**Kick-off: bomb disposal robot**

Police bomb squads need a small remotely driven robot that goes up to a suspect object so that an officer doesn't have to. It looks, lifts, carries objects away and brings the squad's own tool to bear. We expect to build 25 a year for regional units, who service them with hand tools.

**Getting there**
- Mass up to 90 kg. Two people must be able to lift it over a sill.
- Stowed: up to 1,500 mm long, 650 mm wide and 950 mm high without aerials.
- At least 2.5 km/h on the level, 60 mm of ground clearance, and turning on the spot on dry asphalt. Gravel and wet grass are normal; stairs aren't required.
- 24 V supply and three hours of mixed work. Batteries are changed without tools.
- It works in rain.

**Handling**
- Carries 10 kg at full reach, at least 750 mm ahead of its running gear.
- Picks up from the floor and reaches 1.6 m high.
- Opens to at least 130 mm, grips a dry 10 kg object, and holds pipes of 40 to 50 mm.
- The operator sees the road ahead, the surroundings and the grip point, also in the dark.

**The squad's tool**
- A barrel 34 mm in diameter and 330 mm long, 1.3 kg, with a clamp-on sight. It comes off without tools and returns to the same aim. Its supply stays isolated until it is deliberately enabled.

**Safety**
- A stop button on the machine, and loss of the radio link, must each stop all motion. A raised load stays up without power.

We have our own sheet-metal, machining, welding, tube-bending and printing shop, and the usual suppliers of castings, forgings, mouldings, extrusions, gears, coatings, electronics and catalogue drives.

---

**What 10 kg at full reach asks for**

The payload sets the arm, and the arm sets the vehicle. I place the grip point about 1.49 m from the elbow. There 10 kg gives 98 N × 1.49 m = 146 N m. Claw and wrist, about 4 kg at 1.38 m, add 54. The rest of the forearm with tool and camera, about 15 kg centred near 0.54 m, adds 79. The elbow must therefore hold about 280 N m.

A fixed forearm of that length would stow at about 1,660 mm, over the limit. A telescope with 350 mm of stroke brings it to 1,310 mm.

**Four wheels, and no turret**

Tracks would climb better, but nobody asks for stairs, and they add idlers and tensioning. Four 340 mm knobby tyres on a 520 mm wheelbase suit gravel and grass. The hull between them is 240 mm wide, which makes 583 mm over the tyres.

A turret would need a slewing bearing that carries the whole arm moment. The vehicle already turns on the spot, so it aims the arm.

Tipping is checked with the arm level and the shoulder fully forward. About the front axle, payload, claw and forearm pull down with about 16 kg m. The batteries, 10 kg at 0.66 m behind that axle, and 51 kg centred near the middle hold with about 20. That is why the batteries hang behind the hull.

**Turning on asphalt sizes the drive**

With 90 kg loaded, each side carries 441 N. At a friction of 0.8, skidding round needs 441 × 0.8 × 520/692 = 265 N a side, or 45 N m at the tyre. A 22 N m worm gearmotor through 11 and 26 teeth gives 52 N m, or 49 after losses. Its 115 rpm becomes 49 rpm, or 3.1 km/h.

Each motor with its gearbox and brake is 268 mm long and the hull is 230 mm wide inside, so the motors lie lengthwise. A second chain a side ties the rear wheel to the front. An acetal roller, moved down a T-slot track, takes up its wear.

The wheels run on 20 mm C45 stub axles, since skid steering rules out a common one. If the front pair carries everything, 441 N × 0.123 m = 54 N m at the outer bearing, about 70 MPa from weight alone. Skidding sideways at a friction of 0.8 adds 353 N × 0.17 m = 60 N m, so 145 MPa. Of the two 6004 bearings, 44 mm between centres, the outer one then sees 3.0 kN of its static 5.0. Chain pull, and fatigue at the keyway, have still to be worked out.

**Linear actuators for shoulder and elbow**

A rotary drive for 300 N m would need a large reducer at each joint. A linear actuator gets there with a lever.

- **Elbow:** 4,000 N on 71.5 mm, the shortest lever with the forearm level, would give 286 N m against 280, and pivot friction takes those 2 %. So the actuator has 5,000 N, for 358 N m, at the same current and a fifth slower. Each of its 12 mm pins then carries 2,500 N × 10.25 mm = 25.6 N m in its fork. That is about 150 MPa, where 420 steel yields at about 345 even when soft.
- **Shoulder:** leaning fully forward, the load needs about 320 N m. Here 3,000 N on 120 mm gives 360.

Both have self-acting load brakes. The back arm is two 10 mm plates, 290 mm between pivots. The pivots are 16 mm stainless shafts in bronze bushes.

**A telescope that can be shimmed**

A 30 mm square tube slides in a 40 mm one, both with 3 mm walls. Rollers would need axles and hard tracks; eight acetal pads need neither. At full stroke the pad sets are 347 mm apart. The inner tube carries about 105 N m at the front pads, on a section modulus of 2,657 mm³: 40 MPa.

Drawn tubes vary, so each pad lies on a stainless shim chosen to leave 0.3 mm of play. The front pads drop into windows and are changed from outside. With the arm level, bending alone loads the pads with about 760 N, which at a friction of 0.25 drags with 190 N; the self-locking actuator gives 500 N. Claw and payload also twist the slide, as they hang 85 mm beside it; the drag from that must be added before 500 N is shown to do. Its rod floats in its socket, so only the pads guide the slide.

**Wrist and jaws**

The payload hangs 167 mm from the wrist: 16 N m, about 18 with the claw. A 15 N m worm gearmotor and a 9:20 chain give 30 after losses.

Separate motors for the two jaws would have to be synchronised. Instead one M10 screw draws a bronze double rack between pinions cut on both finger shafts. Its 3° lead locks it. With 1.6 N m at the screw the shafts would share 14 N m, and the jaws would hold 129 N against the payload's 98. A safe grip holds twice the weight, and the motor's plug carries only 2 A. So a slower gearbox brings 2.5 N m to the screw and 22 to the shafts, still at 1.5 A. Each jaw presses with 11 / 0.065 = 169 N at the tips, and two rubber faces at a friction of 0.6 hold 203 N. The fingers are hollowed and hooked for pipes.

The screw pulls the rack with 22 / 0.009 = 2,440 N. With its torsion that makes about 60 MPa in the screw's core, and 8 MPa on the rack's thread. Each row of teeth takes half: about 70 MPa in the bronze and 110 in the steel.

**Eyes, and the squad's tool**

A zoom camera pans and tilts on the forearm. Its housing weighs about 2.5 kg, centred 0.12 m above the tilt axis, so tilting needs up to 2.9 N m of the 4 available. Panning on a raised forearm needs about 2.2 of 2.5. A drive camera sits in the lamp block, and a small camera on the claw looks at the grip point. Lamps serve the first two. They don't follow the claw, so its camera has two white lights of its own beside the lens, on the same 12 V.

The barrel sits in a clamp on a pedestal. A ball lock pin releases the pedestal, and its spigot and a dowel restore the aim. The terminal is cut off and shorted at rest, behind a key switch and two relays.

**Twenty-five a year means no tooling**

A cast or moulded hull would need patterns or moulds for 25 pieces. The hull is 5 mm 5052 sheet, laser-cut, folded and welded. This asks for open channels and flat end plates. Arm plates are laser-cut 6061-T6 with reamed pivots; beams and tubes are sawn from stock. Pins, spacers and axles are turned, and the gear case is milled from solid. Welding pulls the hull, so the shoulder's bush seats are reamed in line afterwards.

Wheels, chains, bearings, gearmotors, actuators, batteries, cameras, radio and connectors are bought.

**Power, stopping and cables**

Two 12 V, 15 Ah sealed lead batteries hold 360 Wh at their 20-hour rate. Emptied in three hours they give about 80 %, or 96 W on average. Quick plugs and one wing nut free them. The stop button, the radio's permit and the pendant's contact are in series in a self-holding relay. Any of them drops the contactor and applies the wheel brakes.

Cables run outside the arm in loops, where they can be seen and replaced. A coil of 14 turns above the slide takes up its stroke.

**Building and servicing it**

1. Weld the hull, ream the shoulder tube and paint.
2. Fit bushes, axle cartridges, motors and tensioners.
3. Close the lid with its electronics box, then the floor hatch with the power units. Their leads let the hatch come down 160 mm.
4. Build telescope, claw and camera on the bench; close the back arm round both pivot shafts.
5. Add lamp block, radio, tool, chains, wheels and batteries.

**Check against the brief**

The model that follows lacks six things named below: a brake release, a lifting strap, backing plates for the eyes, a clear place for the drive camera, a tool mount that takes recoil, and hard-wired limits for arm and speed. All of them hold up its release.

- **Mass 90 kg:** met, estimated at 80.
- **Two-person lift:** missed. It is 40 kg each, over the usual 25. So nose and tail each have a welded eye, and the kit needs a strap with a hook and two hand loops. With it they lift one end at a time, about 20 kg each; 400 N upward bends the eye at about 30 MPa. But the brakes still hold the other end. A brake release, live only while held, has to be worked out, and how lightly the robot rolls against the worm gears must be tried. The walls behind the eyes bend harder than the eyes. If only the eye's 44 mm width carries, 400 N × 35 mm = 14 N m makes 76 MPa in the 5 mm nose plate. In the bumper's 3 mm wall half of it goes each way and makes 106. Welded aluminium yields at about that, so both walls need a backing plate behind the eye, and both eyes must then be tried under load before anyone lifts by them.
- **Stowed size:** met, about 1,310 × 583 × 822 mm.
- **Speed:** met, 3.1 km/h.
- **Clearance:** met, 72 mm under the battery stud, which leaves 12 for the tyres to sink.
- **Turning on asphalt:** to be tested. The 45 N m rests on a friction of 0.8; the drive gives 49, and 85 at its peak.
- **Gravel and wet grass:** to be tested.
- **24 V:** met. **Three hours:** to be tested.
- **Battery change without tools:** met.
- **Rain:** to be tested. Foam strips, an O-ring and shaft seals close the housings. The actuators and gearmotors outside them still need a sealing class in their orders.
- **10 kg at full reach:** to be tested. With the back arm just behind upright and the forearm level, the elbow has 28 % in hand for pivot friction; the shoulder, fully forward, has only 12.
- **Reach ahead:** met, about 870 mm beyond the tyres.
- **Floor and 1.6 m height:** met. With back arm fully forward and slide out, the hanging claw touches the floor at about 8° below level; upward, the grip point reaches about 1.84 m.
- **Opening:** met, 158 mm between the tips.
- **Dry 10 kg grip:** to be tested, as its 203 N, twice the weight, rest on a friction of 0.6. **Pipes:** to be tested.
- **Views, also in the dark:** missed for the drive camera; the others are to be tested. With the arm stowed, the pan unit and its plate hide road from the drive camera right behind them, so that camera must move.
- **Tool change and isolation:** provided; repeat aim is to be tested. The brief gives no recoil load, so the mount is sized for carrying only, and firing is missed. Before the tool is fired, the squad must name that load, and mount and balance be worked out.
- **Stop, and holding without power:** provided; to be tested.
- **Service with hand tools:** not shown throughout. Screws, nuts and clips allow it, but bearings and bushes are press fits, and a hand puller for them has to be chosen.

Some weak spots remain. Only the controller keeps the forearm off the deck and below 70°; no mechanical stop does. With the arm raised or extended, it must also hold the vehicle to 0.25 m/s. A controller fault could tip the robot, so hard-wired switches must stop the arm at these limits and cap the speed. This safeguard is missed: the forearm's limits depend on shoulder and elbow together, so the switches' places and their circuit have to be worked out. The claw can't roll, so some objects need a second approach.

design.py (build123d, millimetres) builds the pieces and their assembly, and ends with product, the parts list, where each made piece names the folder of its shop programs. Its other words: bodies: what moves as one, the first standing still; joins: how the copies of a body hold; joints: a tree, each at 0 in the pose drawn; stops: copies that meet at the end of a range; loops: pins that close a linkage; couples: gears, screws, belts and cables; rolls: how it runs on the floor; cables: drawn only; order: each copy with the way it comes from, and how far; show: about six seconds of the product at work; along: threaded on before the wire is fixed; yearly: how many are made in a year; spec: the ratings, loads, sizes and flows of such a product; drives: what moves each axis; tools: tool points with their payload. Part 1 of 5:

FILE: design.py
"""Four-wheeled bomb disposal robot: skid-steered hull, back arm, telescoping forearm, tilting claw and pan-tilt camera.

x runs rearward, y to the robot's right, z up. On the forearm, u runs forward from the elbow and w upward.
"""

import math
from contextlib import contextmanager

from build123d import *


FRONT, REAR, LEFT, RIGHT, DOWN, UP = (-1, 0, 0), (1, 0, 0), (0, -1, 0), (0, 1, 0), (0, 0, -1), (0, 0, 1)
SIDES = (-1, 1)
PITCH = {3: 0.5, 4: 0.7, 5: 0.8, 6: 1, 8: 1.25, 10: 1.5, 12: 1.75, 16: 2}  # ISO coarse threads
CLEAR = {3: 3.4, 4: 4.5, 5: 5.5, 6: 6.6, 8: 9, 10: 11}  # ISO 273 medium clearance holes
LEAD_IN = 0.5
RUNNING, PRESS = 0.05, 0.04  # play and interference on a diameter


def polar(radius, angle, centre=(0, 0)):
    return centre[0] + radius * math.cos(math.radians(angle)), centre[1] + radius * math.sin(math.radians(angle))


def grid(firsts, seconds):
    return [(a, b) for a in firsts for b in seconds]


def both(half, centre=0):
    return centre - half, centre + half


# Wheels: 13 x 5.00-6 knobby tyres on 6 inch rims
TYRE_D, TYRE_W, RIM_D, BEAD_D, RIM_W = 340, 127, 180, 152, 106
KNOB_COUNT, KNOB_H = 36, 6
KNOB_ROWS = ((0, 164, 0), (23, 161.5, 12), (44, 154.5, 27), (56, 141, 58))  # offset, radius and lean of each row
BEAD_RIB_AT, BEAD_RIB = (96, 57), (5, 8, 4)
WHEELBASE, WHEEL_Y = 520, 228
AXLE_Z, AXLES = TYRE_D / 2, both(WHEELBASE / 2)
HUB_END = 238

# Hull
HULL_W, HULL_T, HULL_BEND, FLOOR_Z = 240, 5, 8, 118
NOSE_X, KNEE_X, TAIL_X, NOSE_SLOPE = -350, -125, 350, 20
DECK_Z, LID_T, LID_BEND, LID_NOSE = 254, 3, 4, 245
SEAL_T, SEAL_GAP, HOOD_GAP = 3, 1.9, 2  # foam strips: free, fitted, and fitted under the camera's hood
WALL_Y, INNER_Y, LEDGE_Z = HULL_W / 2, HULL_W / 2 - HULL_T, DECK_Z - LID_T
BAR_W, BAR_H = 20, 15  # ledges and cross bars
LEDGE_X, LEDGE_Y = (-120, TAIL_X - BAR_W), INNER_Y - BAR_W / 2
BRACKET_SCREWS, HANDLE_SCREWS, LEDGE_END_SCREW = (-90, -67, -44), (*both(14), 120), 240
LEDGE_SCREWS = (*BRACKET_SCREWS, *HANDLE_SCREWS, LEDGE_END_SCREW)
NOSE_BAR, TAIL_BAR, CROSS_SCREWS = -228, TAIL_X - BAR_W / 2, (0, *both(97))
GRIP_ROUND, GRIP_BORE = 3, (18, 40)
HANDLE_T, HANDLE_STEM, GRIP_D, GRIP_L, GRIP_Y, GRIP_DROP, GRIP_SCREWS = 8, 50, 26, 140, 215, 11, both(14)
MARKER_D, MARKER_L, MARKER_AT, MARKER_Z = 8, 255, (-9, -80), 122
MARKER_SCREWS = grid((-97,), (133, 154))
MARKER_SET_Z = 143

# Battery tray between the rear wheels
TRAY_Z, TRAY_T, TRAY_BEND, TRAY_L, TRAY_CHEEKS = 82, 3, 4, 113, (70, 35)
TRAY_X = TAIL_X + HULL_T
DRAIN_D, DRAINS = 10, grid(both(45, TRAY_L / 2), (0,))  # at both ends of the gap between the cases
BUMPER, BUMPER_L, TOW_T, NOSE_EYE_Z = 30, 250, 8, 142
BATTERY, CASE, CASE_LID, CASE_Y = (94, 98, 151), (112, 103, 138), 20, 64.5  # the batteries stand on end
CASE_X, BATTERY_SHIFT = TRAY_X + TRAY_L / 2, -6.8
HOLD_DOWN, STUD_X, STUD_L, STUD_DROP = (30, 150, 6), CASE_X + 28, 190, 10
GLANDS_Z, GLAND_D = (147, 168), 12  # one for each lead
PLUG, PLUG_Z, PLUG_NOSE, PLUG_POLE = (16, 37, 48), 45, 15, 8  # one half of an SB 50 quick plug

# Axles and chains: ISO 083 chain, 6004 bearings, DIN 6885 keys
CHAIN_PITCH, CHAIN_ROLLER, CHAIN_H, CHAIN_INNER, TOOTH_W = 12.7, 7.75, 10.3, 4.9, 4.5
AXLE_TEETH, PINION_TEETH, SPROCKET_L, SPROCKET_Y, SPROCKET_HUB = 26, 11, 17, 128, 38
AXLE_D, AXLE_COLLAR, KEY, KEY_DEPTH, AXLE_KEY = 20, 25, 6, 3.5, (125, 225)  # the key's round end lies in the collar
BEARING_D, BEARING_W, BEARING_GAP, BEARING_SHOULDER = 42, 12, 32, 4
KEYWAY_DEPTH, RELIEF_W, THREAD_RELIEF = 2.8, 4, {12: 2.6, 16: 3}  # in the hubs; DIN 76 reliefs, off the diameter
BEARING_END = BEARING_SHOULDER + 2 * BEARING_W + BEARING_GAP
HOUSING_D, HOUSING_L, HOUSING_SPIGOT, FLANGE_D, FLANGE_T, SEAL_D = 52, 66, 40, 76, 10, 32
HOUSING_SCREWS = [polar(31, a) for a in (60, 180, 300)]
HOUSING_FLAT = HOUSING_D / 2 + 0.5
HOUSING_FLATS = (90 + NOSE_SLOPE, NOSE_SLOPE)  # the flange's flat faces the lid in front and the shoulder tube behind
CIRCLIP_GROOVE = (44.5, 1.85)  # DIN 472, 42 mm
MOTOR_AT, MOTOR_SHAFT, MOTOR_SCREWS, ADJUST, PINION_HUB = (-130, 198), 18, grid(both(34), (-22, 8)), 6, 30
GEARBOX_W, MOTOR_DROP, MOTOR_D, MOTOR_END, BRAKE_D = 84, 32, 80, 224, 68  # the worm passes under its wheel
TENSIONER_AT, TENSIONER_D, TENSIONER_L, TENSIONER_POST, TENSIONER_FOOT = (75, 225.5), 32, 25, 16, (30, 3)
# The roller slides 66 down its T-slot track. That takes up 28 of worn chain, 2 %, which is enough to drop two links
TRACK, TRACK_Z, TRACK_SLOT, TRACK_ROOM, TRACK_LIP, COACH_BOLT_L = (30, 13), (146, 240), 8.5, (21, 5.2), 5, 45

# Hatch under the floor, and the power units that come out with it: middle, size and screw pitch
HATCH_X, HATCH, HATCH_WAY, HATCH_WAY_R = 213, (258, 208, 5), (218, 168), 10
HATCH_DROP = 160  # every lead to the hatch has a bight that lets it come down so far, with all studs in the open
HATCH_SCREWS = [*grid((*both(38, HATCH_X), *both(114, HATCH_X)), both(97)), *grid(both(122, HATCH_X), both(32))]
CORD_D, CORD_GROOVE, CORD_LAND = 2.4, (3, 1.85), 5
FLOOR_UNITS = {"Drive controller": ((158, -40), (95, 80, 28), 70), "Contactor": ((135, 45), (50, 45, 60), 32),
               "Terminal block": ((265, 0), (70, 30, 26), 50)}

# Deck
HORN_AT, HORN_D, HORN_L, HORN_SCREWS = (145, 45, 313), 110, 86, grid((45,), both(20))
SWITCH_D, BREAKER_D, STOP_AT, MASTER_AT, BREAKER_AT = 22, 12, (20, 60), (-40, 60), (-72, 60)
BOX_X, BOX_Y, BOX, BOX_T, BOX_BEND = 270, 15, (60, 206, 126), 2, 2.5
BOX_PILLARS, PILLAR_D, BOX_SCREWS = grid(both(90), both(48, BOX[2] / 2)), 10, grid((32,), both(65))
BOX_WAY, BOX_WAY_D = (32, 0), 30  # cable way through box and lid
POLES = {"camera": 8, "arm trunk": 14, "claw trunk": 10, "pendant": 6, "radio": 12, "lift": 5, "lamp block": 7, "horn": 3, "tool": 2}  # no plug fits another's socket
# The sockets stand round the horn, so that each plug draws off straight past it
SOCKETS = dict(zip(POLES, [(-55, 102), (-25, 102), (-37, 36), (72, 102), (88, 76), (-64, 80), (-37, 80), (88, 46), (-53, 58)]))
KEY_AT, VENT_AT, VENT_D = (-88, 88), (-88, 62), 12
HEADERS = {"radio": (-52, 42), "claw trunk": (-24, 42), "horn": (-2, 43), "arm trunk": (26, 42), "lift": (60.5, 42), "camera": (-73, 24), "lamp block": (-74, 0),
           "pendant": (-74, -24), "drive": (-60, -44), "brakes": (-43, -43), "stop": (-25, -43), "supply": (0, -43), "key": (40, -44), "tool": (62, -43)}  # on the board
SOCKET_D, SOCKET_L, CAPPED_L = 16, 58, 28  # M16 x 1 panel connectors, with a straight plug and with a cap
BOARD, BOARD_SCREWS, STANDOFF_L = (160, 100, 2.4), grid(both(75), both(45)), 8

# Pivots of shoulder, elbow and wrist
PIVOT_D, PIVOT_END, BUSH_D, BUSH_L, BUSH_FLANGE, BUSH_FLANGE_T, END_PLAY = 16, 12, 20, 17.8, 30, 4, 0.4
PIVOT_THREAD, CLIP_GROOVE = 16, (9, 1.15)  # DIN 6799, size 9
PIN_D, PIN_GRIP, EYE_W, EYE_R, FORK_SLOT = 12, 40, 18, 12, 19
SHOULDER_TUBE, BUSH_SEAT = (32, 7), 20  # diameter and wall; depth

# Back arm, from the shoulder axis
SHOULDER, BACK_ARM, BACK_LEAN = (315, 190), 290, 6
ELBOW = polar(BACK_ARM, 90 + BACK_LEAN)
SIDE_T, SIDE_R, ARM_Y = 10, 26, WALL_Y + BUSH_FLANGE_T + END_PLAY
SIDE_OUTLINE = [(-SIDE_R, 0), (-53, 310), (0, 310), (6, 292), (43, 292), (43, 262), (SIDE_R, 236), (SIDE_R, 0)]
ROD_PIN, LIFT_Y, LIFT_PIN = (-10, 130), -112, (-162, 301)
ANCHOR_PIN, ANCHOR_X, ANCHOR_T, ELBOW_ROD_Y = (-53, 211), (-19, 25), 20, 7
ANCHOR_SCREW, ANCHOR_DOWELS, DOWEL_D, DOWEL_L = 3, both(14, 3), 8, 24  # the dowels carry the right plate's moment across
LINK_T, LINK_X, LINK_Z, LINK_SCREWS = 6, (-35, 2), (96, 257), [(-4, 104), (-24, 175), (-24, 245)]
SPACER_D, SPACER_L = 14, PIN_GRIP - SIDE_T - LINK_T
SHELF_Z, SHELF_T, SHELF_X, SHELF_SCREWS = 288, 12, (7, 43, 93), (16, 34)
AERIAL_SCREWS, AERIAL_ANGLE, AERIAL_X, AERIAL_Z, WHIP_AT = grid((-3, 17), (250,)), (32, 25, 3), (-14, 94), 265, (80, 18)
WHIP_L, WHIP_LEAN = 1250, 14
RADIO_X, RADIO_Z, RADIO_T, RADIO_AERIAL_X = (-77, 43), (240, 345), 40, 11
TETHER_Z, TETHER_POLES = 315, 4  # socket for the wire link
BRACKET_FOOT = 14

# Lamp block on the shelf, from the middle of its cradle's underside
CRADLE_X, CRADLE, CRADLE_T, CRADLE_BEND, CRADLE_PIVOT = 50, (90, 164, 116), 3, 4, 74
CRADLE_SCREWS = grid(both(22), both(50))
BLOCK_TUBE, BLOCK_WALL, BLOCK_Z, CAP_T, CAP_SPIGOT = (80, 140, 100), 4, 64, 9, 5
BLOCK_LAMP, BLOCK_CAMERA, BLOCK_MIC = (-36, 14), (35, 0), (-10, -40)
BRASS_D, BRASS_T = 22, 4
LAMP_D, LAMP_BODY, LAMP_DEPTH, LAMP_SCREWS = 64, 46, 36, [polar(27.5, a) for a in (45, 225)]
MINI_CAMERA, MINI_SCREWS, MINI_LIGHTS = (36, 36, 20), [(-13, -13), (13, 13)], [(-12, 12), (12, -12)]

# Forearm, from the elbow axis
FOREARM_PITCH, TUBE, TUBE_WALL, SLIDE, TUBE_Y, TUBE_W = 10, 40, 3, 30, 70, -40
TUBE_TOP, TUBE_U, SLIDE_U, STROKE = TUBE_W + TUBE / 2, (-20, 790), (25, 1022), 350
BEAM_SCREWS_U, BEAM_SCREWS_Y = both(13.5), both(9, TUBE_Y)
SIDE_BAR_Y, SIDE_BAR_T, SIDE_BAR_END, ACCESSORY_SCREWS = -49, 12, 643, [(-226, -36), (-445, -49)]
RAIL_U, RAIL, RAIL_W, RAIL_SCREWS = (55, 645), (6, 14), -19, (90, 330, 600)
# Four slide pads stand on milled seats at the slide's tail. Four guide pads drop into windows of the outer tube, where the tool's clamp backs them;
# with these out, the slide draws out forward. Each pad lies on a shim, chosen in steps of 0.1 to give the measured tubes their play
PAD, PAD_CORNER, PAD_LEAD_IN, PAD_BOSS, PAD_STUD, PAD_U = 28, 4.5, 0.6, 10, 3.5, 41
SLIDE_PLAY, SEAT_ACROSS, SEAT_L, WINDOW_PLAY, SHIM_T, THIN_SHIM_T = 0.3, 28, 32, 0.2, 0.8, 0.6
CLAMP_L, CLAMP_W, CLAMP_FLOOR, CLAMP_GAP, NOTCH_W = 36, 68, 10.5, 0.5, TUBE + 2 * (SHIM_T - THIN_SHIM_T)
CLAMP_SCREWS = grid(both(11), both(27, TUBE_Y))
SADDLE_U, SADDLE_PIN_W, SADDLE_SCREWS = 400, -80, (-34, -52)
PLATE_T, PLATE_U, PLATE_Y, PLATE_SCREWS_U = 8, (245, SADDLE_U + CLAMP_L / 2), (-55, 106), (262, 350)
PLATE_TOP = TUBE_TOP + PLATE_T
TIE_U, INLINE_Y = 625, -25
JUNCTION_U, JUNCTION, JUNCTION_SCREWS, JUNCTION_WAY = 372, (84, 64, 26), grid((-25, 0), (0,)), (-358, 20)
TRUNKS_Y, CLIP_AT, CLIP_D, CLIP_T, CLIP_SCREW_Y = both(5.5, 68.5), (-262, 68.5), 20, 1.6, 51
DECK_CLIP_AT = (90, -30)  # a second clip keeps the loop of the arm's cables between the tyres
DECK_CLIP_SCREW = (DECK_CLIP_AT[0], DECK_CLIP_AT[1] - CLIP_AT[1] + CLIP_SCREW_Y)
PUSH_U, PUSH_Y, PUSH_W, PUSH_BLOCK, PUSH_SCREWS = 270, 128, 8, (48, 28, 32), grid(both(16), (98,))
PUSH_BALL = (13, 22)  # inner ring of the spherical bearing in the actuator's eye, on which it follows the slide
SOCKET_U, SOCKET_T, SOCKET_NOSE, LOCK_PIN_D, TERMINAL_U = 738, 18, 72, 6, 797
PEDESTAL_SPIGOT, PEDESTAL_D, PEDESTAL_T, POST_D, POST_TOP, PEDESTAL_BORE = 30, 70, 24, 32, 49, (15, 12)
AIM_DOWEL, AIM_DOWEL_OUT, POST_DOWELS, POST_DOWEL = (-27, 0), 10, grid((0,), both(10.5)), (5, 16)  # they hold the barrel's aim
TOOL_W, TOOL_D, TOOL_U, TOOL_CLAMP, TOOL_SCREWS, SIGHT_U = 80, 34, (645, 975), (46, 58, 23), grid(both(13), both(23)), 785
HEAD_U, HEAD_T, EAR_U, EAR_Y, PROBE_D, PROBE_L = (948, SLIDE_U[1]), 25, (915, 945), both(18, PUSH_Y), 24, 97
HEAD_BOLTS_U, HEAD_THREAD, SLIDE_BOLTS_U, END_PLUG_L = (964, 1012), 17, (946, 998), 90
PROBE_BORE, PROBE_SOCKET, PUSH_ROD_D = 18.5, (21, 31), 20  # the rod floats in its socket, so that only the pads guide the slide
# The claw cord is coiled over the slide, between a clip on the tool socket and one on the head bracket; full stroke draws it to a quarter of its 1.7 m
CLAW_CORD_D, COIL_D, COIL_TURNS, COIL_PITCH, COIL_U, COIL_W = 6, 38, 14, 6.5, 816, 3
SOCKET_POST, BRACKET_POST, CORD_CLIP_REACH = (-778, 51), (-981, 78), 13

# Wrist head, from the wrist axis: 06C chain, which may pull 2150 N and pulls 1310 N at the peak torque
WRIST_U, WRIST_Y, WRIST_W, WRIST_CENTRES = 978, -15, -77, 52
HEAD_INNER, HEAD_PLATE_T, HEAD_X, HEAD_TOP, HEAD_R = 37, 6, (-46, 44), 90, 28
HEAD_FRONT_T, HEAD_FRONT_Z, HEAD_FRONT_SCREWS = 12, (20, 84), (25, 39)
SMALL_PITCH, SMALL_ROLLER, SMALL_H, SMALL_INNER, SMALL_TOOTH_W = 9.525, 5.08, 9, 4.8, 4.3
WRIST_TEETH, WRIST_PINION_TEETH, WRIST_CHAIN_Y, WRIST_SHAFT, WRIST_FLATS = 20, 9, 50.5, 12, 8
# The head plates hang on the gear motor in slots, and two jack screws push them down: 1 up to close the chain, 3 down for 2 % of wear
WRIST_ADJUST, WRIST_PILOT, WRIST_FLOOR, JACK_FOOT, JACK_SCREWS, JACK_L = (-1, 3), 18, 32, (-16, 29), grid((-22,), both(27)), 20
# Head box: a socket for the claw cord (M16) and one each for wrist motor, jaw motor and camera (M8)
HEAD_BOX, HEAD_BOX_Z, HEAD_BOX_SCREWS = (22, 68, 48), 62, [(-27, 14), (27, -14)]
HEAD_BOX_X = HEAD_X[0] - HEAD_BOX[0] / 2
HEAD_SOCKETS = {"cord": ((0, 16, HEAD_BOX[2] / 2), UP), "wrist": ((0, HEAD_BOX[1] / 2, 0), RIGHT),
                "jaws": ((0, 27, -HEAD_BOX[2] / 2), DOWN), "camera": ((0, -27, -HEAD_BOX[2] / 2), DOWN)}
SMALL_SOCKET_D, PLUG_THREAD, SMALL_PLUG_L, CORD_PLUG, WRIST_PLUG = 8, 7, 34, (22, 42), (14, 24)  # angled plugs: height and length of the outlet
WRIST_SCREWS = [polar(19.5, a) for a in (0, 120, 240)]
WRIST_WORM = (22, -6)  # the gear motor's upright axis

# Claw, from the wrist axis along its side plates
CLAW_FOLD, CLAW_INNER, CLAW_T, CLAW_R, CLAW_L, CLAW_H = 19, 58, 6, 32, 105, 58
CLAW_SCREWS = grid((91,), both(17))
JAW_X, JAW_Z, JAW_OPEN, JAW_RANGE, JAW_HEX = 122, 18, 76, 90, 12
FINGER_T, FINGER_R, FINGER_L, FINGER_Y = 12, 12.5, 65, 51.5
FINGER_SEAT = [(17, -10), (39, -4), (FINGER_L, -12)]  # the arc that carries the rubber
GRIP_FACE = [(17, -13.5), (39, -7), (FINGER_L - 4, -JAW_Z)]  # hollow, with a hook that closes behind a pipe

# Jaw drive: an M10 screw, self-locking at its 3 degree lead, draws a double rack between the pinions of both finger shafts
MODULE, PRESSURE_ANGLE, JAW_TEETH, JAW_FACE, BACKLASH = 1, 20, 18, 37.6, 0.1
JAW_PITCH_R, TOOTH_PITCH = MODULE * JAW_TEETH / 2, math.pi * MODULE
RACK_L, RACK_W, RACK_TEETH, RACK_Z = 19, 36, 6, JAW_Z - JAW_PITCH_R
RACK_SHUT, RACK_RATE = JAW_X - (RACK_TEETH - 1) * TOOTH_PITCH / 2, math.radians(JAW_PITCH_R)  # its middle with the jaws shut; mm a degree
JAW_BUSH, THRUST_BEARING, THRUST_WASHER = (21, 15, 15), (24, 10, 4), 1  # outside, bore, length
GEAR_CASE, RACK_POCKET, THRUST_BORE, NOSE_T, NOSE_SCREWS = (54, 2 * (CLAW_INNER - SPACER_L), 64), (34, 47, 20.6), (24.5, 16), 4, grid(both(29), (0,))
GEAR_CASE_X = RACK_SHUT + JAW_RANGE * RACK_RATE + RACK_L / 2 - GEAR_CASE[0]  # wide open, the rack meets the nose cover
SCREW_D, SCREW_Z, SCREW_THREAD, SCREW_COLLAR, SCREW_BORE, SCREW_PILOT = 10, (-3, 52), 19, (23, 6, 12), (6, 18), (5.8, 20)  # from the gear case's rear face
MOUNT_D, MOUNT_T, MOUNT_SPIGOT, MOUNT_RECESS, MOUNT_SCREWS = 58, 8, 1.9, 3.5, grid(both(12), both(21))
JAW_MOTOR_D, JAW_MOTOR_L, JAW_MOTOR_PILOT, JAW_MOTOR_SCREWS = 37, 90, 12, grid(both(15.5), (0,))

# Claw camera: a bracket on the gear case's rear face leans over, and aims it at the spot where the finger tips meet
PERCH_T, PERCH_BEND, PERCH_LEAN, PERCH_Z, PERCH_W, PERCH_L = 4, 5, 45, (19, 44), (66, 40), 60
PERCH_SCREWS, PERCH_CAMERA, PERCH_WAY = grid(both(27), (26,)), 41, 12
LEAD_TIE_X, LEAD_TIE_D, LEAD_TIE_W, LEAD_TIE_AT = 20, 34.7, 3.6, polar(18.9, 160)  # its lead is tied to the jaw motor

# Camera head: pan unit from the camera plate, housing from the tilt axis
PAN_U, PAN_CASE, PAN_SCREWS, PAN_TOP = 282, (70, 80, 32), grid(both(24), both(28)), 40.5
TILT_Z, TILT_SCREWS, TURRET_D, CAMERA_DIP = 85, grid(both(30.5), both(10)), 74, 19.5
CHEEK_R, CHEEK_T, CHEEK_Y, CHEEK_PILOT, CHEEK_DRIVE, CHEEK_SCREWS = 38, 8, 30, 12, 16, both(16)
CHEEK_HOLES = [polar(24, a) for a in (180, 240)]
HOOD_X, HOOD_Z, HOOD_W, HOOD_T, HOOD_BEND, HOOD_CHIN = (-124, 171), (40, 169), 90, 2, 2.5, (62, 53)
HOOD_SEAM = 137  # the right wall is welded on here, as the brake can't fold so deep a channel
CAMERA_T, CAMERA_ENDS, END_SCREWS_Y = 8, (-62, 160), both(28)
# Soft foam lies in a rebate round each end wall and along both edges of the base. The hood squeezes it by a third, and by a quarter where its sides bow most
REBATE, CAMERA_VENT = 4, (76, 25)
HOOD_SCREWS = ((74,), (60, 147))  # heights in the front and in the back wall
HOOD_STUDS = (((-28, -HOOD_W / 2, 74), LEFT), ((141, -HOOD_W / 2, 74), LEFT), ((144, -14, HOOD_Z[1]), UP))
LENS_Z, WINDOW_D, WINDOW_T, ZOOM_SCREWS, CAMERA_GLAND = 82, 56, 3, grid((-30, 40), (0,)), (76, -25)
LAMP_BOX, LAMP_BOX_X, LAMP_BOX_SCREWS = (78, 66, 64), -122, grid((16, 44), both(25))


# ---------------------------------------------------------------- features, used inside BuildPart

def on_x(x, points):
    return [(x, y, z) for y, z in points]


def on_y(y, points):
    return [(x, y, z) for x, z in points]


def on_z(z, points):
    return [(x, y, z) for x, y in points]


def moved(points, by):
    return [(a + by[0], b + by[1]) for a, b in points]


def block(x, y, z, mode=Mode.ADD):
    """A box between the limits x, y and z."""
    with Locations(tuple(sum(r) / 2 for r in (x, y, z))):
        Box(*(abs(r[1] - r[0]) for r in (x, y, z)), mode=mode)


def boss(points, out, d, length):
    with Locations(*(Plane(p, z_dir=out) for p in points)):
        Cylinder(d / 2, length, align=(Align.CENTER, Align.CENTER, Align.MIN))


def hole(points, out, d, depth):
    """Holes from points on a face that looks toward out."""
    with Locations(*(Plane(p, z_dir=out) for p in points)):
        Cylinder(d / 2, depth, align=(Align.CENTER, Align.CENTER, Align.MAX), mode=Mode.SUBTRACT)


def countersink(points, out, d, wide):
    with Locations(*(Plane(p, z_dir=out) for p in points)):
        Cone(d / 2, wide / 2, (wide - d) / 2, align=(Align.CENTER, Align.CENTER, Align.MAX), mode=Mode.SUBTRACT)


def seat(points, out, d, depth):
    """Reamed holes with a lead-in."""
    hole(points, out, d, depth)
    countersink(points, out, d, d + 2 * LEAD_IN)


def blind_thread(points, out, d, depth):
    """Tapped to depth, and drilled three pitches further."""
    hole(points, out, d, depth)
    hole(points, out, round(d - PITCH[d], 1), depth + 3 * PITCH[d])


def outline(plane, points, radius=0):
    with BuildSketch(plane) as sketch:
        Polygon(*points, align=None)
        if radius:
            fillet(sketch.vertices(), radius)
    return sketch.sketch


def turned(profile, axis=Axis.Z, mode=Mode.ADD):
    """Revolves a profile of (radius, place along the axis)."""
    sketch = outline(Plane.XZ, profile) if axis == Axis.Z else outline(Plane.XY, [(x, r) for r, x in profile])
    revolve(sketch, axis, mode=mode)


def ring(outside, inside, z0, z1, c=0.3):
    """The profile of a sleeve with broken edges."""
    r, R = inside / 2, outside / 2
    return [(r + c, z0), (R - c, z0), (R, z0 + c), (R, z1 - c), (R - c, z1), (r + c, z1), (r, z1 - c), (r, z0 + c)]


def channel(plane, width, z0, height, t, radius):
    """The section of a sheet folded to a U, open toward the side that height points to."""
    way = math.copysign(1, height)
    with BuildSketch(plane) as sketch:
        with Locations((0, z0 + height)):
            RectangleRounded(width, 2 * abs(height), radius + t)
            RectangleRounded(width - 2 * t, 2 * (abs(height) - t), radius, mode=Mode.SUBTRACT)
        with Locations((0, z0 + height + way * abs(height))):
            Rectangle(2 * width, 2 * abs(height), mode=Mode.SUBTRACT)
    return sketch.sketch


def hexagon(plane, across):
    with BuildSketch(plane) as sketch:
        RegularPolygon(across / 2, 6, major_radius=False)
    return sketch.sketch


def keyway(bore, z0, z1):
    """A hub's bore with its DIN 6885 keyway."""
    hole([(0, 0, z1)], UP, bore, z1 - z0)
    block((0, bore / 2 + KEYWAY_DEPTH), both(KEY / 2), (z0, z1), Mode.SUBTRACT)


def key_slot(radius, z0, z1):
    with BuildSketch(Plane((radius - KEY_DEPTH, 0, (z0 + z1) / 2), x_dir=UP, z_dir=REAR)) as sketch:
        SlotOverall(z1 - z0, KEY)
    return sketch.sketch


def pitch_radius(pitch, teeth):
    return pitch / 2 / math.sin(math.pi / teeth)


def housing_screws(x, flat):
    return [polar(math.hypot(*p), flat + math.degrees(math.atan2(p[1], p[0])), (x, AXLE_Z)) for p in HOUSING_SCREWS]


def floor_screws(name):
    (x, y), _, span = FLOOR_UNITS[name]
    return grid(both(span / 2, x), (y,))


# ---------------------------------------------------------------- frames of the links, as drawn

WORLD = Location()
NOSE = Location((KNEE_X, 0, LEDGE_Z), (0, -NOSE_SLOPE, 0))
BOX_AT = Pos(BOX_X, BOX_Y, DECK_Z)
BACK = Pos(SHOULDER[0], 0, SHOULDER[1])
CRADLE_AT = BACK * Pos(CRADLE_X, 0, SHELF_Z)
FORE = BACK * Location((ELBOW[0], 0, ELBOW[1]), (0, FOREARM_PITCH, 0))
HEAD = FORE * Location((-WRIST_U, WRIST_Y, WRIST_W), (0, -FOREARM_PITCH, 0))
HEAD_BOX_AT = HEAD * Pos(HEAD_BOX_X, 0, HEAD_BOX_Z)
CLAW = HEAD * Rot(0, CLAW_FOLD, 0)
PAN = FORE * Pos(-PAN_U, 0, PLATE_TOP)
CAMERA = PAN * Location((0, 0, TILT_Z), (0, -CAMERA_DIP, 0))


def point(frame, *local):
    return (frame * Pos(*local)).position


def way(frame, direction):
    return point(frame, *direction) - frame.position


CORD_POSTS = {"forearm": FORE * Location((*SOCKET_POST, TUBE_TOP + SOCKET_T), (0, 0, 180)), "slide": FORE * Pos(*BRACKET_POST, TUBE_W + SLIDE / 2 + HEAD_T)}
HEAD_BOLT_W = TUBE_W + SLIDE / 2 + HEAD_T / 2
HEAD_BOLTS = [(p.X, p.Z) for p in (point(HEAD.inverse() * FORE, -u, 0, HEAD_BOLT_W) for u in HEAD_BOLTS_U)]
LIFT_ENDS = Vector(LIFT_PIN[0], LIFT_Y, LIFT_PIN[1]), point(BACK, ROD_PIN[0], LIFT_Y, ROD_PIN[1])
ELBOW_ENDS = point(FORE, -SADDLE_U, ELBOW_ROD_Y, SADDLE_PIN_W), point(BACK, ANCHOR_PIN[0], ELBOW_ROD_Y, ANCHOR_PIN[1])
LIFT_L, ELBOW_L = ((b - a).length for a, b in (LIFT_ENDS, ELBOW_ENDS))
LIFT_TRAVEL, ELBOW_TRAVEL = (-46, 104), (-27.5, 82.5)


# ---------------------------------------------------------------- made pieces: hull and running gear

def make_hull():
    rim = LEDGE_Z - SEAL_GAP
    with BuildPart() as part:
        extrude(channel(Plane.YZ.offset(NOSE_X), HULL_W, FLOOR_Z, rim - FLOOR_Z, HULL_T, HULL_BEND), TAIL_X - NOSE_X, dir=REAR)
        with Locations(NOSE * Pos(0, 0, -SEAL_GAP)):
            Box(2 * TAIL_X, 2 * HULL_W, HULL_W, align=(Align.CENTER, Align.CENTER, Align.MIN), mode=Mode.SUBTRACT)
        with BuildSketch(Plane.XZ):
            with Locations(*grid(AXLES, (AXLE_Z,))):
                Circle(HOUSING_SPIGOT / 2 + 0.15)
            with Locations(SHOULDER):
                Circle(SHOULDER_TUBE[0] / 2 + 0.15)
            with Locations(*(p for x, flat in zip(AXLES, HOUSING_FLATS) for p in housing_screws(x, flat))):
                Circle(CLEAR[6] / 2)
            with Locations(MOTOR_AT):
                SlotCenterToCenter(ADJUST, PINION_HUB + 3)
            with Locations(*moved(MOTOR_SCREWS, MOTOR_AT)):
                SlotCenterToCenter(ADJUST, CLEAR[6])
        extrude(amount=HULL_W, both=True, mode=Mode.SUBTRACT)
        with BuildSketch(Plane((HATCH_X, 0, FLOOR_Z))):
            RectangleRounded(*HATCH_WAY, HATCH_WAY_R)
        extrude(amount=HULL_T, mode=Mode.SUBTRACT)
        hole(on_z(FLOOR_Z, HATCH_SCREWS), DOWN, 5, HULL_T)
    return part.part


def cord_line(outward=0):
    """The face inside the hatch's sealing cord, or inside a line beside it."""
    land = CORD_LAND + outward
    return RectangleRounded(*(size + 2 * land for size in HATCH_WAY), HATCH_WAY_R + land, mode=Mode.PRIVATE).face()


def make_floor_hatch():
    (long, wide, thick), (groove, deep) = HATCH, CORD_GROOVE
    with BuildPart() as part:
        with BuildSketch():
            RectangleRounded(long, wide, 10)
        extrude(amount=-thick)
        with BuildSketch():
            add(cord_line(groove / 2))
            add(cord_line(-groove / 2), mode=Mode.SUBTRACT)
        extrude(amount=-deep, mode=Mode.SUBTRACT)
        screws = [*HATCH_SCREWS, *(p for name in FLOOR_UNITS for p in floor_screws(name))]
        hole(on_z(0, moved(screws, (-HATCH_X, 0))), UP, CLEAR[5], thick)
    return part.part


def end_plate(low, top, radius):
    with BuildSketch(Plane.YZ) as sketch:
        Polygon((-WALL_Y, low), (WALL_Y, low), (WALL_Y, top), (-WALL_Y, top), align=None)
        fillet(sketch.vertices().group_by(Axis.Y)[0], radius)
    return sketch.sketch


def make_nose_plate():
    slope = math.radians(NOSE_SLOPE)
    top = LEDGE_Z - (KNEE_X - NOSE_X + HULL_T) * math.tan(slope) - SEAL_GAP / math.cos(slope)
    with BuildPart() as part:
        extrude(end_plate(FLOOR_Z, round(top, 1), HULL_BEND + HULL_T), HULL_T, dir=REAR)
        hole(on_x(0, [(s * y, z) for y, z in MARKER_SCREWS for s in SIDES]), FRONT, 5, HULL_T)
    return part.part


def make_rear_plate():
    with BuildPart() as part:
        extrude(end_plate(TRAY_Z, LEDGE_Z - SEAL_GAP, TRAY_BEND + TRAY_T), HULL_T, dir=REAR)
        hole(on_x(HULL_T, grid((0,), GLANDS_Z)), REAR, GLAND_D, HULL_T)
    return part.part


def make_ledge():
    with BuildPart() as part:
        block(LEDGE_X, both(BAR_W / 2), (-BAR_H, 0))
        hole(on_z(0, grid(LEDGE_SCREWS, (0,))), UP, 6, BAR_H)
    return part.part


def make_cross_bar():
    with BuildPart() as part:
        block(both(BAR_W / 2), both(INNER_Y), (-BAR_H, 0))
        hole(on_z(0, grid((0,), CROSS_SCREWS)), UP, 5, BAR_H)
    return part.part


def kinked_strip(nose, tail, under, t, radius):
    """The side view of a strip that follows the nose's slope and the deck; under is its lower face, from the ledges."""
    with BuildSketch(Plane.XZ) as sketch:
        lines = [[(point(NOSE, -nose, 0, h).X, point(NOSE, -nose, 0, h).Z), (KNEE_X - h * math.tan(math.radians(NOSE_SLOPE / 2)), LEDGE_Z + h),
                  (tail, LEDGE_Z + h)] for h in (under, under + t)]
        Polygon(*lines[0], *lines[1][::-1], align=None)
        for line, r in zip(lines, (radius, radius + t)):
            fillet(sketch.vertices().sort_by_distance((*line[1], 0))[0], r)
    return sketch.sketch


def make_lid():
    with BuildPart() as part:
        extrude(kinked_strip(LID_NOSE, TRAY_X, 0, LID_T, LID_BEND), WALL_Y, both=True)
        hole(on_z(DECK_Z, grid(LEDGE_SCREWS, both(LEDGE_Y))), UP, CLEAR[6], LID_T)
        small = [*grid((TAIL_BAR,), CROSS_SCREWS), *moved(HORN_SCREWS, HORN_AT), *moved(BOX_SCREWS, (BOX_X, BOX_Y)), DECK_CLIP_SCREW]
        hole(on_z(DECK_Z, small), UP, CLEAR[5], LID_T)
        hole([point(NOSE, NOSE_BAR, y, LID_T + 1) for y in CROSS_SCREWS], way(NOSE, UP), CLEAR[5], LID_T + 2)
        hole(on_z(DECK_Z, [STOP_AT, MASTER_AT]), UP, SWITCH_D + 0.5, LID_T)
        hole(on_z(DECK_Z, [BREAKER_AT]), UP, BREAKER_D + 0.5, LID_T)
        hole(on_z(DECK_Z, moved([BOX_WAY], (BOX_X, BOX_Y))), UP, BOX_WAY_D, LID_T)
    return part.part


def make_battery_tray():
    high, low = TRAY_CHEEKS
    with BuildPart() as part:
        extrude(channel(Plane.YZ, HULL_W, 0, high, TRAY_T, TRAY_BEND), TRAY_L, dir=REAR)
        extrude(outline(Plane.XZ, [(BUMPER, high), (TRAY_L, low), (TRAY_L, high)]), HULL_W, both=True, mode=Mode.SUBTRACT)
        hole([(STUD_X - TRAY_X, 0, 0)], DOWN, CLEAR[6], TRAY_T)
        hole(on_z(0, DRAINS), DOWN, DRAIN_D, TRAY_T)
    return part.part


def make_bumper():
    with BuildPart() as part:
        Box(BUMPER, BUMPER_L, BUMPER)
        Box(BUMPER - 2 * TUBE_WALL, BUMPER_L, BUMPER - 2 * TUBE_WALL, mode=Mode.SUBTRACT)
    return part.part


def make_tow_eye():
    eye, radius = 18, 22
    with BuildPart() as part:
        with BuildSketch():
            with Locations((eye / 2, 0)):
                Rectangle(eye, 2 * radius)
            with Locations((eye, 0)):
                Circle(radius)
            split(bisect_by=Plane.YZ)
            with Locations((eye + 2, 0)):
                Circle(radius / 2, mode=Mode.SUBTRACT)
        extrude(amount=TOW_T / 2, both=True)
    return part.part


def make_hold_down_bar():
    with BuildPart() as part:
        with BuildSketch():
            RectangleRounded(*HOLD_DOWN[:2], 5)
            Circle(CLEAR[6] / 2, mode=Mode.SUBTRACT)
        extrude(amount=HOLD_DOWN[2])
    return part.part


def make_handle_plate():
    half, inner, end, tip = HANDLE_STEM / 2, LEDGE_Y - 15, HANDLE_SCREWS[-1] + 20, GRIP_Y + GRIP_D / 2
    with BuildPart() as part:
        extrude(outline(Plane.XY, [(-half, inner), (end, inner), (end, WALL_Y), (half, WALL_Y), (half, tip), (-half, tip)], 6), HANDLE_T / 2, both=True)
        hole(on_z(HANDLE_T / 2, grid(HANDLE_SCREWS, (LEDGE_Y,))), UP, CLEAR[6], HANDLE_T)
        hole(on_z(HANDLE_T / 2, grid(GRIP_SCREWS, (GRIP_Y,))), UP, CLEAR[5], HANDLE_T)
    return part.part


def make_handle_grip():
    with BuildPart() as part:
        Cylinder(GRIP_D / 2, GRIP_L)
        fillet(part.edges().filter_by(GeomType.CIRCLE), GRIP_ROUND)
        for s in SIDES:
            hole([(0, 0, s * GRIP_L / 2)], (0, 0, s), *GRIP_BORE)
        block((GRIP_DROP, GRIP_D), both(GRIP_D), both(HANDLE_STEM / 2 + 0.5), Mode.SUBTRACT)
        blind_thread(on_x(GRIP_DROP, grid((0,), GRIP_SCREWS)), REAR, 5, 14)
    return part.part


def make_marker_clamp():
    with BuildPart() as part:
        block((-20, 0), (-107, -71), (MARKER_Z - 2, MARKER_Z + 43))
        hole([(*MARKER_AT, MARKER_Z + 43)], UP, MARKER_D + 0.2, 45)
        hole(on_x(-20, MARKER_SCREWS), FRONT, CLEAR[5], 20)
        hole([(-20, MARKER_AT[1], MARKER_SET_Z)], FRONT, 5, 20 + MARKER_AT[0])
    return part.part


def make_axle_housing():
    c, groove, wide = LEAD_IN, CIRCLIP_GROOVE[0] / 2, CIRCLIP_GROOVE[1]
    barrel, spigot, flange, seal, bore = (d / 2 for d in (HOUSING_D, HOUSING_SPIGOT, FLANGE_D, SEAL_D, BEARING_D))
    with BuildPart() as part:
        turned([(bore + c, -HOUSING_L), (barrel - c, -HOUSING_L), (barrel, c - HOUSING_L), (barrel, -FLANGE_T), (flange - c, -FLANGE_T), (flange, c - FLANGE_T),
                (flange, -c), (flange - c, 0), (spigot, 0), (spigot, HULL_T - c), (spigot - c, HULL_T), (seal + c, HULL_T), (seal, HULL_T - c),
                (seal, -BEARING_SHOULDER), (bore, -BEARING_SHOULDER), (bore, -BEARING_END), (groove, -BEARING_END), (groove, -BEARING_END - wide),
                (bore, -BEARING_END - wide), (bore, c - HOUSING_L)])
        block((HOUSING_FLAT, flange), both(flange), (-FLANGE_T, 0), Mode.SUBTRACT)
        hole(on_z(0, HOUSING_SCREWS), UP, 6, FLANGE_T)
    return part.part


AXLE_SEAT, AXLE_FIT = AXLE_D + 0.012, AXLE_D - 0.03  # k6 under the bearings, a sliding fit under the hubs
AXLE_THREADS = ((12, -BEARING_END - 20, 0.5 - BEARING_END), (16, HUB_END - INNER_Y + 19, HUB_END - INNER_Y - 0.5))  # size, tip, shoulder


def make_axle():
    c, collar = LEAD_IN, SPROCKET_Y - INNER_Y
    (d0, tip0, end0), (d1, tip1, end1) = AXLE_THREADS
    neck0, neck1 = ((d - THREAD_RELIEF[d]) / 2 for d in (d0, d1))
    with BuildPart() as part:
        turned([(0, tip0), (d0 / 2 - 1.2, tip0), (d0 / 2, tip0 + 1.2), (d0 / 2, end0 - RELIEF_W), (neck0, end0 - RELIEF_W), (neck0, end0),
                (AXLE_SEAT / 2 - c, end0), (AXLE_SEAT / 2, end0 + c), (AXLE_SEAT / 2, -BEARING_SHOULDER),
                (AXLE_COLLAR / 2 - c, -BEARING_SHOULDER), (AXLE_COLLAR / 2, 2 * c - BEARING_SHOULDER), (AXLE_COLLAR / 2, collar - c), (AXLE_COLLAR / 2 - c, collar),
                (AXLE_FIT / 2, collar), (AXLE_FIT / 2, end1 - c), (AXLE_FIT / 2 - c, end1),
                (neck1, end1), (neck1, end1 + RELIEF_W), (d1 / 2, end1 + RELIEF_W), (d1 / 2, tip1 - 1.4), (d1 / 2 - 1.4, tip1), (0, tip1)])
        extrude(key_slot(AXLE_D / 2, *(y - INNER_Y for y in AXLE_KEY)), 2 * KEY, dir=REAR, mode=Mode.SUBTRACT)
    return part.part


def make_bearing_spacer():
    with BuildPart() as part:
        turned(ring(AXLE_COLLAR + 1, AXLE_D + 0.3, 0, BEARING_GAP))
    return part.part


def make_hub_spacer():
    with BuildPart() as part:
        turned(ring(32, AXLE_D, 0, SPROCKET_L))
        keyway(AXLE_D, 0, SPROCKET_L)
    return part.part


def track_section():
    (wide, thick), (room, deep), lip = TRACK, TRACK_ROOM, TRACK[1] - TRACK_LIP
    half = [(wide / 2, 0), (wide / 2, thick), (TRACK_SLOT / 2, thick), (TRACK_SLOT / 2, lip), (room / 2, lip), (room / 2, lip - deep)]
    return half + [(-y, z) for y, z in half[::-1]]


def make_tensioner_track():
    with BuildPart() as part:
        extrude(outline(Plane.YZ, track_section()), TRACK_Z[1] - TRACK_Z[0], dir=REAR)
    return part.part


def make_tensioner():
    with BuildPart() as part:
        turned(ring(TENSIONER_D, TENSIONER_POST + 0.3, 0, TENSIONER_L - TENSIONER_FOOT[1] - 0.5, LEAD_IN))
    return part.part


def make_tensioner_post():
    c, bore, post, foot, thick = LEAD_IN, 4.25, TENSIONER_POST / 2, TENSIONER_FOOT[0] / 2, TENSIONER_FOOT[1]
    with BuildPart() as part:
        turned([(bore + c, 0), (foot - c, 0), (foot, c), (foot, thick), (post, thick), (post, TENSIONER_L - c), (post - c, TENSIONER_L),
                (bore + c, TENSIONER_L), (bore, TENSIONER_L - c), (bore, c)])
    return part.part


def make_electronics_box():
    deep, wide, high = BOX
    with BuildPart() as part:
        extrude(channel(Plane((0, 0, high / 2), x_dir=UP, z_dir=RIGHT), high, 0, deep - SEAL_GAP, BOX_T, BOX_BEND), wide / 2 - BOX_T, both=True)
        hole(on_x(0, [*SOCKETS.values(), KEY_AT]), FRONT, SOCKET_D + 0.3, BOX_T)
        hole(on_x(0, [VENT_AT]), FRONT, VENT_D + 0.3, BOX_T)
        hole(on_x(0, BOX_PILLARS), FRONT, CLEAR[4], BOX_T)
        hole(on_z(0, BOX_SCREWS), DOWN, CLEAR[5], BOX_T)
        hole(on_z(0, [BOX_WAY]), DOWN, BOX_WAY_D, BOX_T)
    return part.part


def make_box_side():
    deep, high = BOX[0] - SEAL_GAP, BOX[2]
    with BuildPart() as part:
        with BuildSketch(Plane.XZ) as sketch:
            Polygon((0, 0), (deep, 0), (deep, high), (0, high), align=None)
            fillet(sketch.vertices().group_by(Axis.X)[0], BOX_BEND + BOX_T)
        extrude(amount=BOX_T / 2, both=True)
    return part.part


def make_box_cover():
    with BuildPart() as part:
        with BuildSketch(Plane.YZ):
            RectangleRounded(*BOX[1:], 2)
            with Locations(*moved(BOX_PILLARS, (0, -BOX[2] / 2))):
                Circle(CLEAR[4] / 2, mode=Mode.SUBTRACT)
            with Locations(*BOARD_SCREWS):
                Circle(2.1, mode=Mode.SUBTRACT)
        extrude(amount=BOX_T)
    return part.part


def make_box_pillar():
    length = BOX[0] - BOX_T
    with BuildPart() as part:
        boss([(0, 0, 0)], UP, PILLAR_D, length)
        blind_thread([(0, 0, 0)], DOWN, 4, 10)
        blind_thread([(0, 0, length)], UP, 4, 10)
    return part.part


def make_control_board():
    with BuildPart() as part:
        with BuildSketch():
            Rectangle(*BOARD[:2])
            with Locations(*BOARD_SCREWS):
                Circle(1.6, mode=Mode.SUBTRACT)
        extrude(amount=BOARD[2])
    return part.part


# ---------------------------------------------------------------- made pieces: back arm

def bush_seats():
    """A seat for a pivot bush at each end of a piece as long as the hull is wide."""
    for s in SIDES:
        seat([(0, s * WALL_Y, 0)], (0, s, 0), BUSH_D, BUSH_SEAT)
        with Locations(Plane((0, s * (WALL_Y - BUSH_SEAT), 0), z_dir=(0, -s, 0))):  # the drill's point
            Cone(BUSH_D / 2, 0, 0.3 * BUSH_D, align=(Align.CENTER, Align.CENTER, Align.MIN), mode=Mode.SUBTRACT)


def make_shoulder_tube():  # welded through both walls, and reamed in line afterwards
    outside, wall = SHOULDER_TUBE
    with BuildPart() as part:
        boss([(0, -WALL_Y, 0)], RIGHT, outside, HULL_W)
        hole([(0, WALL_Y, 0)], RIGHT, outside - 2 * wall, HULL_W)
        bush_seats()
    return part.part

def make_pivot_bush():
    c, bore, body, flange = LEAD_IN, PIVOT_D / 2, (BUSH_D + PRESS) / 2, BUSH_FLANGE / 2
    with BuildPart() as part:
        turned([(bore + c, -BUSH_L), (body - 0.3, -BUSH_L), (body, 1 - BUSH_L), (body, 0), (flange, 0), (flange, BUSH_FLANGE_T - c),
                (flange - c, BUSH_FLANGE_T), (bore + c, BUSH_FLANGE_T), (bore, BUSH_FLANGE_T - c), (bore, c - BUSH_L)])
    return part.part


JOURNAL = PIVOT_D - 0.08


def make_pivot_shaft():
    c, end, journal, stub = LEAD_IN, ARM_Y + SIDE_T - 0.5, JOURNAL / 2, (PIVOT_END - 0.03) / 2
    half = [(0, end), (stub - c, end), (stub, end - c), (stub, ARM_Y), (journal - c, ARM_Y), (journal, ARM_Y - c)]
    with BuildPart() as part:
        turned(half + [(r, -z) for r, z in half[::-1]])
        for s in SIDES:
            blind_thread([(0, 0, s * end)], (0, 0, s), 6, PIVOT_THREAD)
    return part.part


def make_clevis_pin():
    c, r, groove = LEAD_IN, (PIN_D - RUNNING) / 2, -PIN_GRIP - 0.3
    neck, far = CLIP_GROOVE[0] / 2, groove - CLIP_GROOVE[1]
    with BuildPart() as part:
        turned([(0, 3), (8 - c, 3), (8, 3 - c), (8, 0), (r, 0), (r, groove), (neck, groove), (neck, far), (r, far),
                (r, groove - 3.2), (r - 0.8, groove - 4), (0, groove - 4)])
    return part.part


def make_actuator_bracket():
    end, radius, height = BRACKET_SCREWS[-1] + 12 - LIFT_PIN[0], 13, LIFT_PIN[1] - DECK_Z
    with BuildPart() as part:
        with BuildSketch(Plane.XZ) as sketch:
            Polygon((radius, 0), (-radius, 0), (-radius, 16 - height), (3, -height), (end, -height), (end, BRACKET_FOOT - height),
                    (radius, BRACKET_FOOT - height), align=None)
            fillet(sketch.vertices().sort_by_distance((radius, BRACKET_FOOT - height, 0))[0], 8.5)
            Circle(radius)
        extrude(amount=PIN_GRIP / 2, both=True)
        block(both(radius + 1), both(FORK_SLOT / 2), (-EYE_R - 3, radius), Mode.SUBTRACT)
        seat([(0, -PIN_GRIP / 2, 0)], LEFT, PIN_D, PIN_GRIP)
        hole([(x - LIFT_PIN[0], -LEDGE_Y - LIFT_Y, BRACKET_FOOT - height) for x in BRACKET_SCREWS], UP, CLEAR[6], BRACKET_FOOT)
    return part.part


def make_side_plate():
    face = -SIDE_T / 2
    with BuildPart() as part:
        with BuildSketch(Plane.XZ) as sketch:
            Polygon(*SIDE_OUTLINE[::-1], align=None)
            fillet(sketch.vertices().filter_by(lambda v: v.Y > 0), 5)
            Circle(SIDE_R)
        extrude(amount=SIDE_T / 2, both=True)
        hole(on_y(face, [(0, 0), ELBOW]), LEFT, PIVOT_END, SIDE_T)
        hole(on_y(face, [ROD_PIN]), LEFT, PIN_D, SIDE_T)
        for s in SIDES:
            countersink(on_y(s * SIDE_T / 2, [(0, 0), ELBOW, ROD_PIN]), (0, s, 0), PIN_D, PIN_D + 2 * LEAD_IN)
        hole([(ANCHOR_SCREW, face, ANCHOR_PIN[1])], LEFT, CLEAR[8], SIDE_T)
        hole(on_y(face, grid(ANCHOR_DOWELS, (ANCHOR_PIN[1],))), LEFT, DOWEL_D + RUNNING, SIDE_T)
        hole(on_y(face, [*grid(SHELF_SCREWS, (SHELF_Z - SHELF_T / 2,)), *LINK_SCREWS, *AERIAL_SCREWS]), LEFT, CLEAR[6], SIDE_T)
    return part.part


DOWEL_SEAT = DOWEL_D - 0.03


def make_anchor_bar():
    (front, back), tip, (left, right) = ANCHOR_X, ANCHOR_PIN[0] - 13, both(PIN_GRIP / 2, ELBOW_ROD_Y)
    with BuildPart() as part:
        with BuildSketch() as sketch:
            Polygon((back, -ARM_Y), (back, ARM_Y), (front, ARM_Y), (front, right), (tip, right), (tip, left), (front, left), (front, -ARM_Y), align=None)
            fillet(sketch.vertices().filter_by(lambda v: v.X == front and abs(v.Y) < PIN_GRIP), 10)
            with Locations((tip, ELBOW_ROD_Y)):
                RectangleRounded(2 * (13 + EYE_R + 6), FORK_SLOT, 6.5, mode=Mode.SUBTRACT)
        extrude(amount=ANCHOR_T / 2, both=True)
        seat([(ANCHOR_PIN[0], left, 0)], LEFT, PIN_D, PIN_GRIP)
        for s in SIDES:
            blind_thread([(ANCHOR_SCREW, s * ARM_Y, 0)], (0, s, 0), 8, 18)
            seat(on_y(s * ARM_Y, grid(ANCHOR_DOWELS, (0,))), (0, s, 0), DOWEL_SEAT, DOWEL_L - SIDE_T + 2)
    return part.part


def make_link_plate():
    (front, back), (low, high), notch = LINK_X, LINK_Z, both(ANCHOR_T / 2 + 1, ANCHOR_PIN[1])
    with BuildPart() as part:
        extrude(outline(Plane.XZ, [(front + 6, low), (back + 3, low), (back, notch[0]), (ANCHOR_X[0] - 1, notch[0]), (ANCHOR_X[0] - 1, notch[1]),
                                   (back - 10, notch[1]), (back - 12, high), (front, high)], 2), LINK_T / 2, both=True)
        seat(on_y(-LINK_T / 2, [ROD_PIN]), LEFT, PIN_D, LINK_T)
        hole(on_y(-LINK_T / 2, LINK_SCREWS), LEFT, 6, LINK_T)
    return part.part


def make_spacer():
    with BuildPart() as part:
        turned(ring(SPACER_D, CLEAR[6], 0, SPACER_L))
    return part.part


def make_shelf():
    (front, ears, back), half = SHELF_X, CRADLE[1] / 2
    with BuildPart() as part:
        with BuildSketch() as sketch:
            Polygon((front, -ARM_Y), (ears, -ARM_Y), (ears, -half), (back, -half), (back, half), (ears, half), (ears, ARM_Y), (front, ARM_Y), align=None)
            fillet(sketch.vertices().filter_by(lambda v: abs(v.Y) < ARM_Y - 1), 8)
        extrude(amount=-SHELF_T)
        hole(on_z(0, moved(CRADLE_SCREWS, (CRADLE_X, 0))), UP, 5, SHELF_T)
        for s in SIDES:
            blind_thread(on_y(s * ARM_Y, grid(SHELF_SCREWS, (-SHELF_T / 2,))), (0, s, 0), 6, 12)
    return part.part


def make_aerial_bracket():
    wide, high, t = AERIAL_ANGLE
    with BuildPart() as part:
        block(AERIAL_X, (-wide, 0), (-t, 0))
        block(AERIAL_X, (-t, 0), (-high, 0))
        hole(on_y(-t, moved(AERIAL_SCREWS, (0, -AERIAL_Z))), LEFT, CLEAR[6], t)
        hole([(WHIP_AT[0], -WHIP_AT[1], 0)], UP, 10.5, t)
    return part.part


def make_lamp_cradle():
    long, wide, high = CRADLE
    with BuildPart() as part:
        extrude(channel(Plane.YZ, wide, 0, high, CRADLE_T, CRADLE_BEND), long / 2, both=True)
        fillet(part.edges().filter_by(Axis.Y).group_by(Axis.Z)[-1], 4)
        hole(on_z(0, CRADLE_SCREWS), DOWN, CLEAR[5], CRADLE_T)
        hole([(0, -wide / 2, CRADLE_PIVOT)], LEFT, CLEAR[6], wide)
    return part.part


def make_lamp_housing():
    deep, wide, high = BLOCK_TUBE
    with BuildPart() as part:
        Box(*BLOCK_TUBE)
        Box(deep - 2 * BLOCK_WALL, wide, high - 2 * BLOCK_WALL, mode=Mode.SUBTRACT)
        hole(on_x(-deep / 2, [BLOCK_LAMP]), FRONT, LAMP_BODY + 1, BLOCK_WALL)
        hole(on_x(-deep / 2, [*moved(LAMP_SCREWS, BLOCK_LAMP), *moved(MINI_SCREWS, BLOCK_CAMERA)]), FRONT, 3, BLOCK_WALL)
        hole(on_x(-deep / 2, [BLOCK_CAMERA]), FRONT, 10, BLOCK_WALL)
        hole(on_z(high / 2, [BLOCK_MIC]), UP, 8, BLOCK_WALL)
        hole([(deep / 2, 0, 0)], REAR, 12, BLOCK_WALL)
    return part.part


def make_housing_cap():
    deep, _, high = BLOCK_TUBE
    with BuildPart() as part:
        block(both(deep / 2), both(high / 2), (-CAP_T, 0))
        with BuildSketch():
            RectangleRounded(deep - 2 * BLOCK_WALL - 0.2, high - 2 * BLOCK_WALL - 0.2, 3)
        extrude(amount=CAP_SPIGOT)
        hole([(0, CRADLE_PIVOT - BLOCK_Z, CAP_SPIGOT)], UP, 6, CAP_T + CAP_SPIGOT)
    return part.part


def make_brass_washer():
    with BuildPart() as part:
        turned(ring(BRASS_D, CLEAR[6], 0, BRASS_T, LEAD_IN))
    return part.part


# ---------------------------------------------------------------- made pieces: forearm

BEAM_SCREWS = grid(BEAM_SCREWS_U, (*BEAM_SCREWS_Y, SIDE_BAR_Y))


def make_elbow_beam():
    with BuildPart() as part:
        Box(TUBE, HULL_W, TUBE)
        hole([(0, WALL_Y, 0)], RIGHT, PIVOT_D + 1, HULL_W)
        bush_seats()
        hole(on_z(TUBE / 2, BEAM_SCREWS), UP, CLEAR[6], TUBE)
    return part.part


TUBE_FACES = [Vector(out) for out in (LEFT, RIGHT, DOWN, UP)]
SLIDE_PAD_T = (TUBE - 2 * TUBE_WALL - SEAT_ACROSS - SLIDE_PLAY) / 2 - SHIM_T
GUIDE_PAD_T = (TUBE - SLIDE - SLIDE_PLAY) / 2 - THIN_SHIM_T


def square_tube(size, span):
    block((-span[1], -span[0]), both(size / 2), both(size / 2))
    block((-span[1], -span[0]), both(size / 2 - TUBE_WALL), both(size / 2 - TUBE_WALL), Mode.SUBTRACT)


def pad_outline(plane=Plane.XY, play=0):
    with BuildSketch(plane) as sketch:
        RectangleRounded(PAD + play, PAD + play, PAD_CORNER)
    return sketch.sketch


def make_outer_tube():
    with BuildPart() as part:
        square_tube(TUBE, TUBE_U)
        for out in TUBE_FACES:
            extrude(pad_outline(Plane((-SOCKET_U, 0, 0), x_dir=REAR, z_dir=out), WINDOW_PLAY), TUBE, dir=out, mode=Mode.SUBTRACT)
        hole(on_z(TUBE / 2, moved(grid(BEAM_SCREWS_U, BEAM_SCREWS_Y), (0, -TUBE_Y))), UP, CLEAR[6], TUBE_WALL)
    return part.part


def make_sliding_tube():
    with BuildPart() as part:
        square_tube(SLIDE, SLIDE_U)
        with BuildSketch(Plane.YZ.offset(-SLIDE_U[0])):
            Rectangle(SLIDE, SLIDE)
            Rectangle(SEAT_ACROSS, SEAT_ACROSS, mode=Mode.SUBTRACT)
        extrude(amount=-SEAT_L, mode=Mode.SUBTRACT)
        for out in TUBE_FACES:
            hole([Vector(-PAD_U, 0, 0) + out * SLIDE / 2], out, PAD_BOSS, TUBE_WALL)
        hole([(-u, 0, SLIDE / 2) for u in SLIDE_BOLTS_U], UP, CLEAR[6], SLIDE)
    return part.part


def make_root_plug():
    size = TUBE - 2 * TUBE_WALL - 0.2
    with BuildPart() as part:
        Box(TUBE, size, size)
        chamfer(part.edges().filter_by(Axis.Z), 1)
        blind_thread(on_z(size / 2, moved(grid(BEAM_SCREWS_U, BEAM_SCREWS_Y), (0, -TUBE_Y))), UP, 6, 15)
    return part.part


def make_end_plug():
    size = SLIDE - 2 * TUBE_WALL - 0.2
    with BuildPart() as part:
        Box(END_PLUG_L, size, size)
        chamfer(part.edges().filter_by(Axis.Z), 1)
        hole([(SLIDE_U[1] - END_PLUG_L / 2 - u, 0, size / 2) for u in SLIDE_BOLTS_U], UP, CLEAR[6], size)
    return part.part
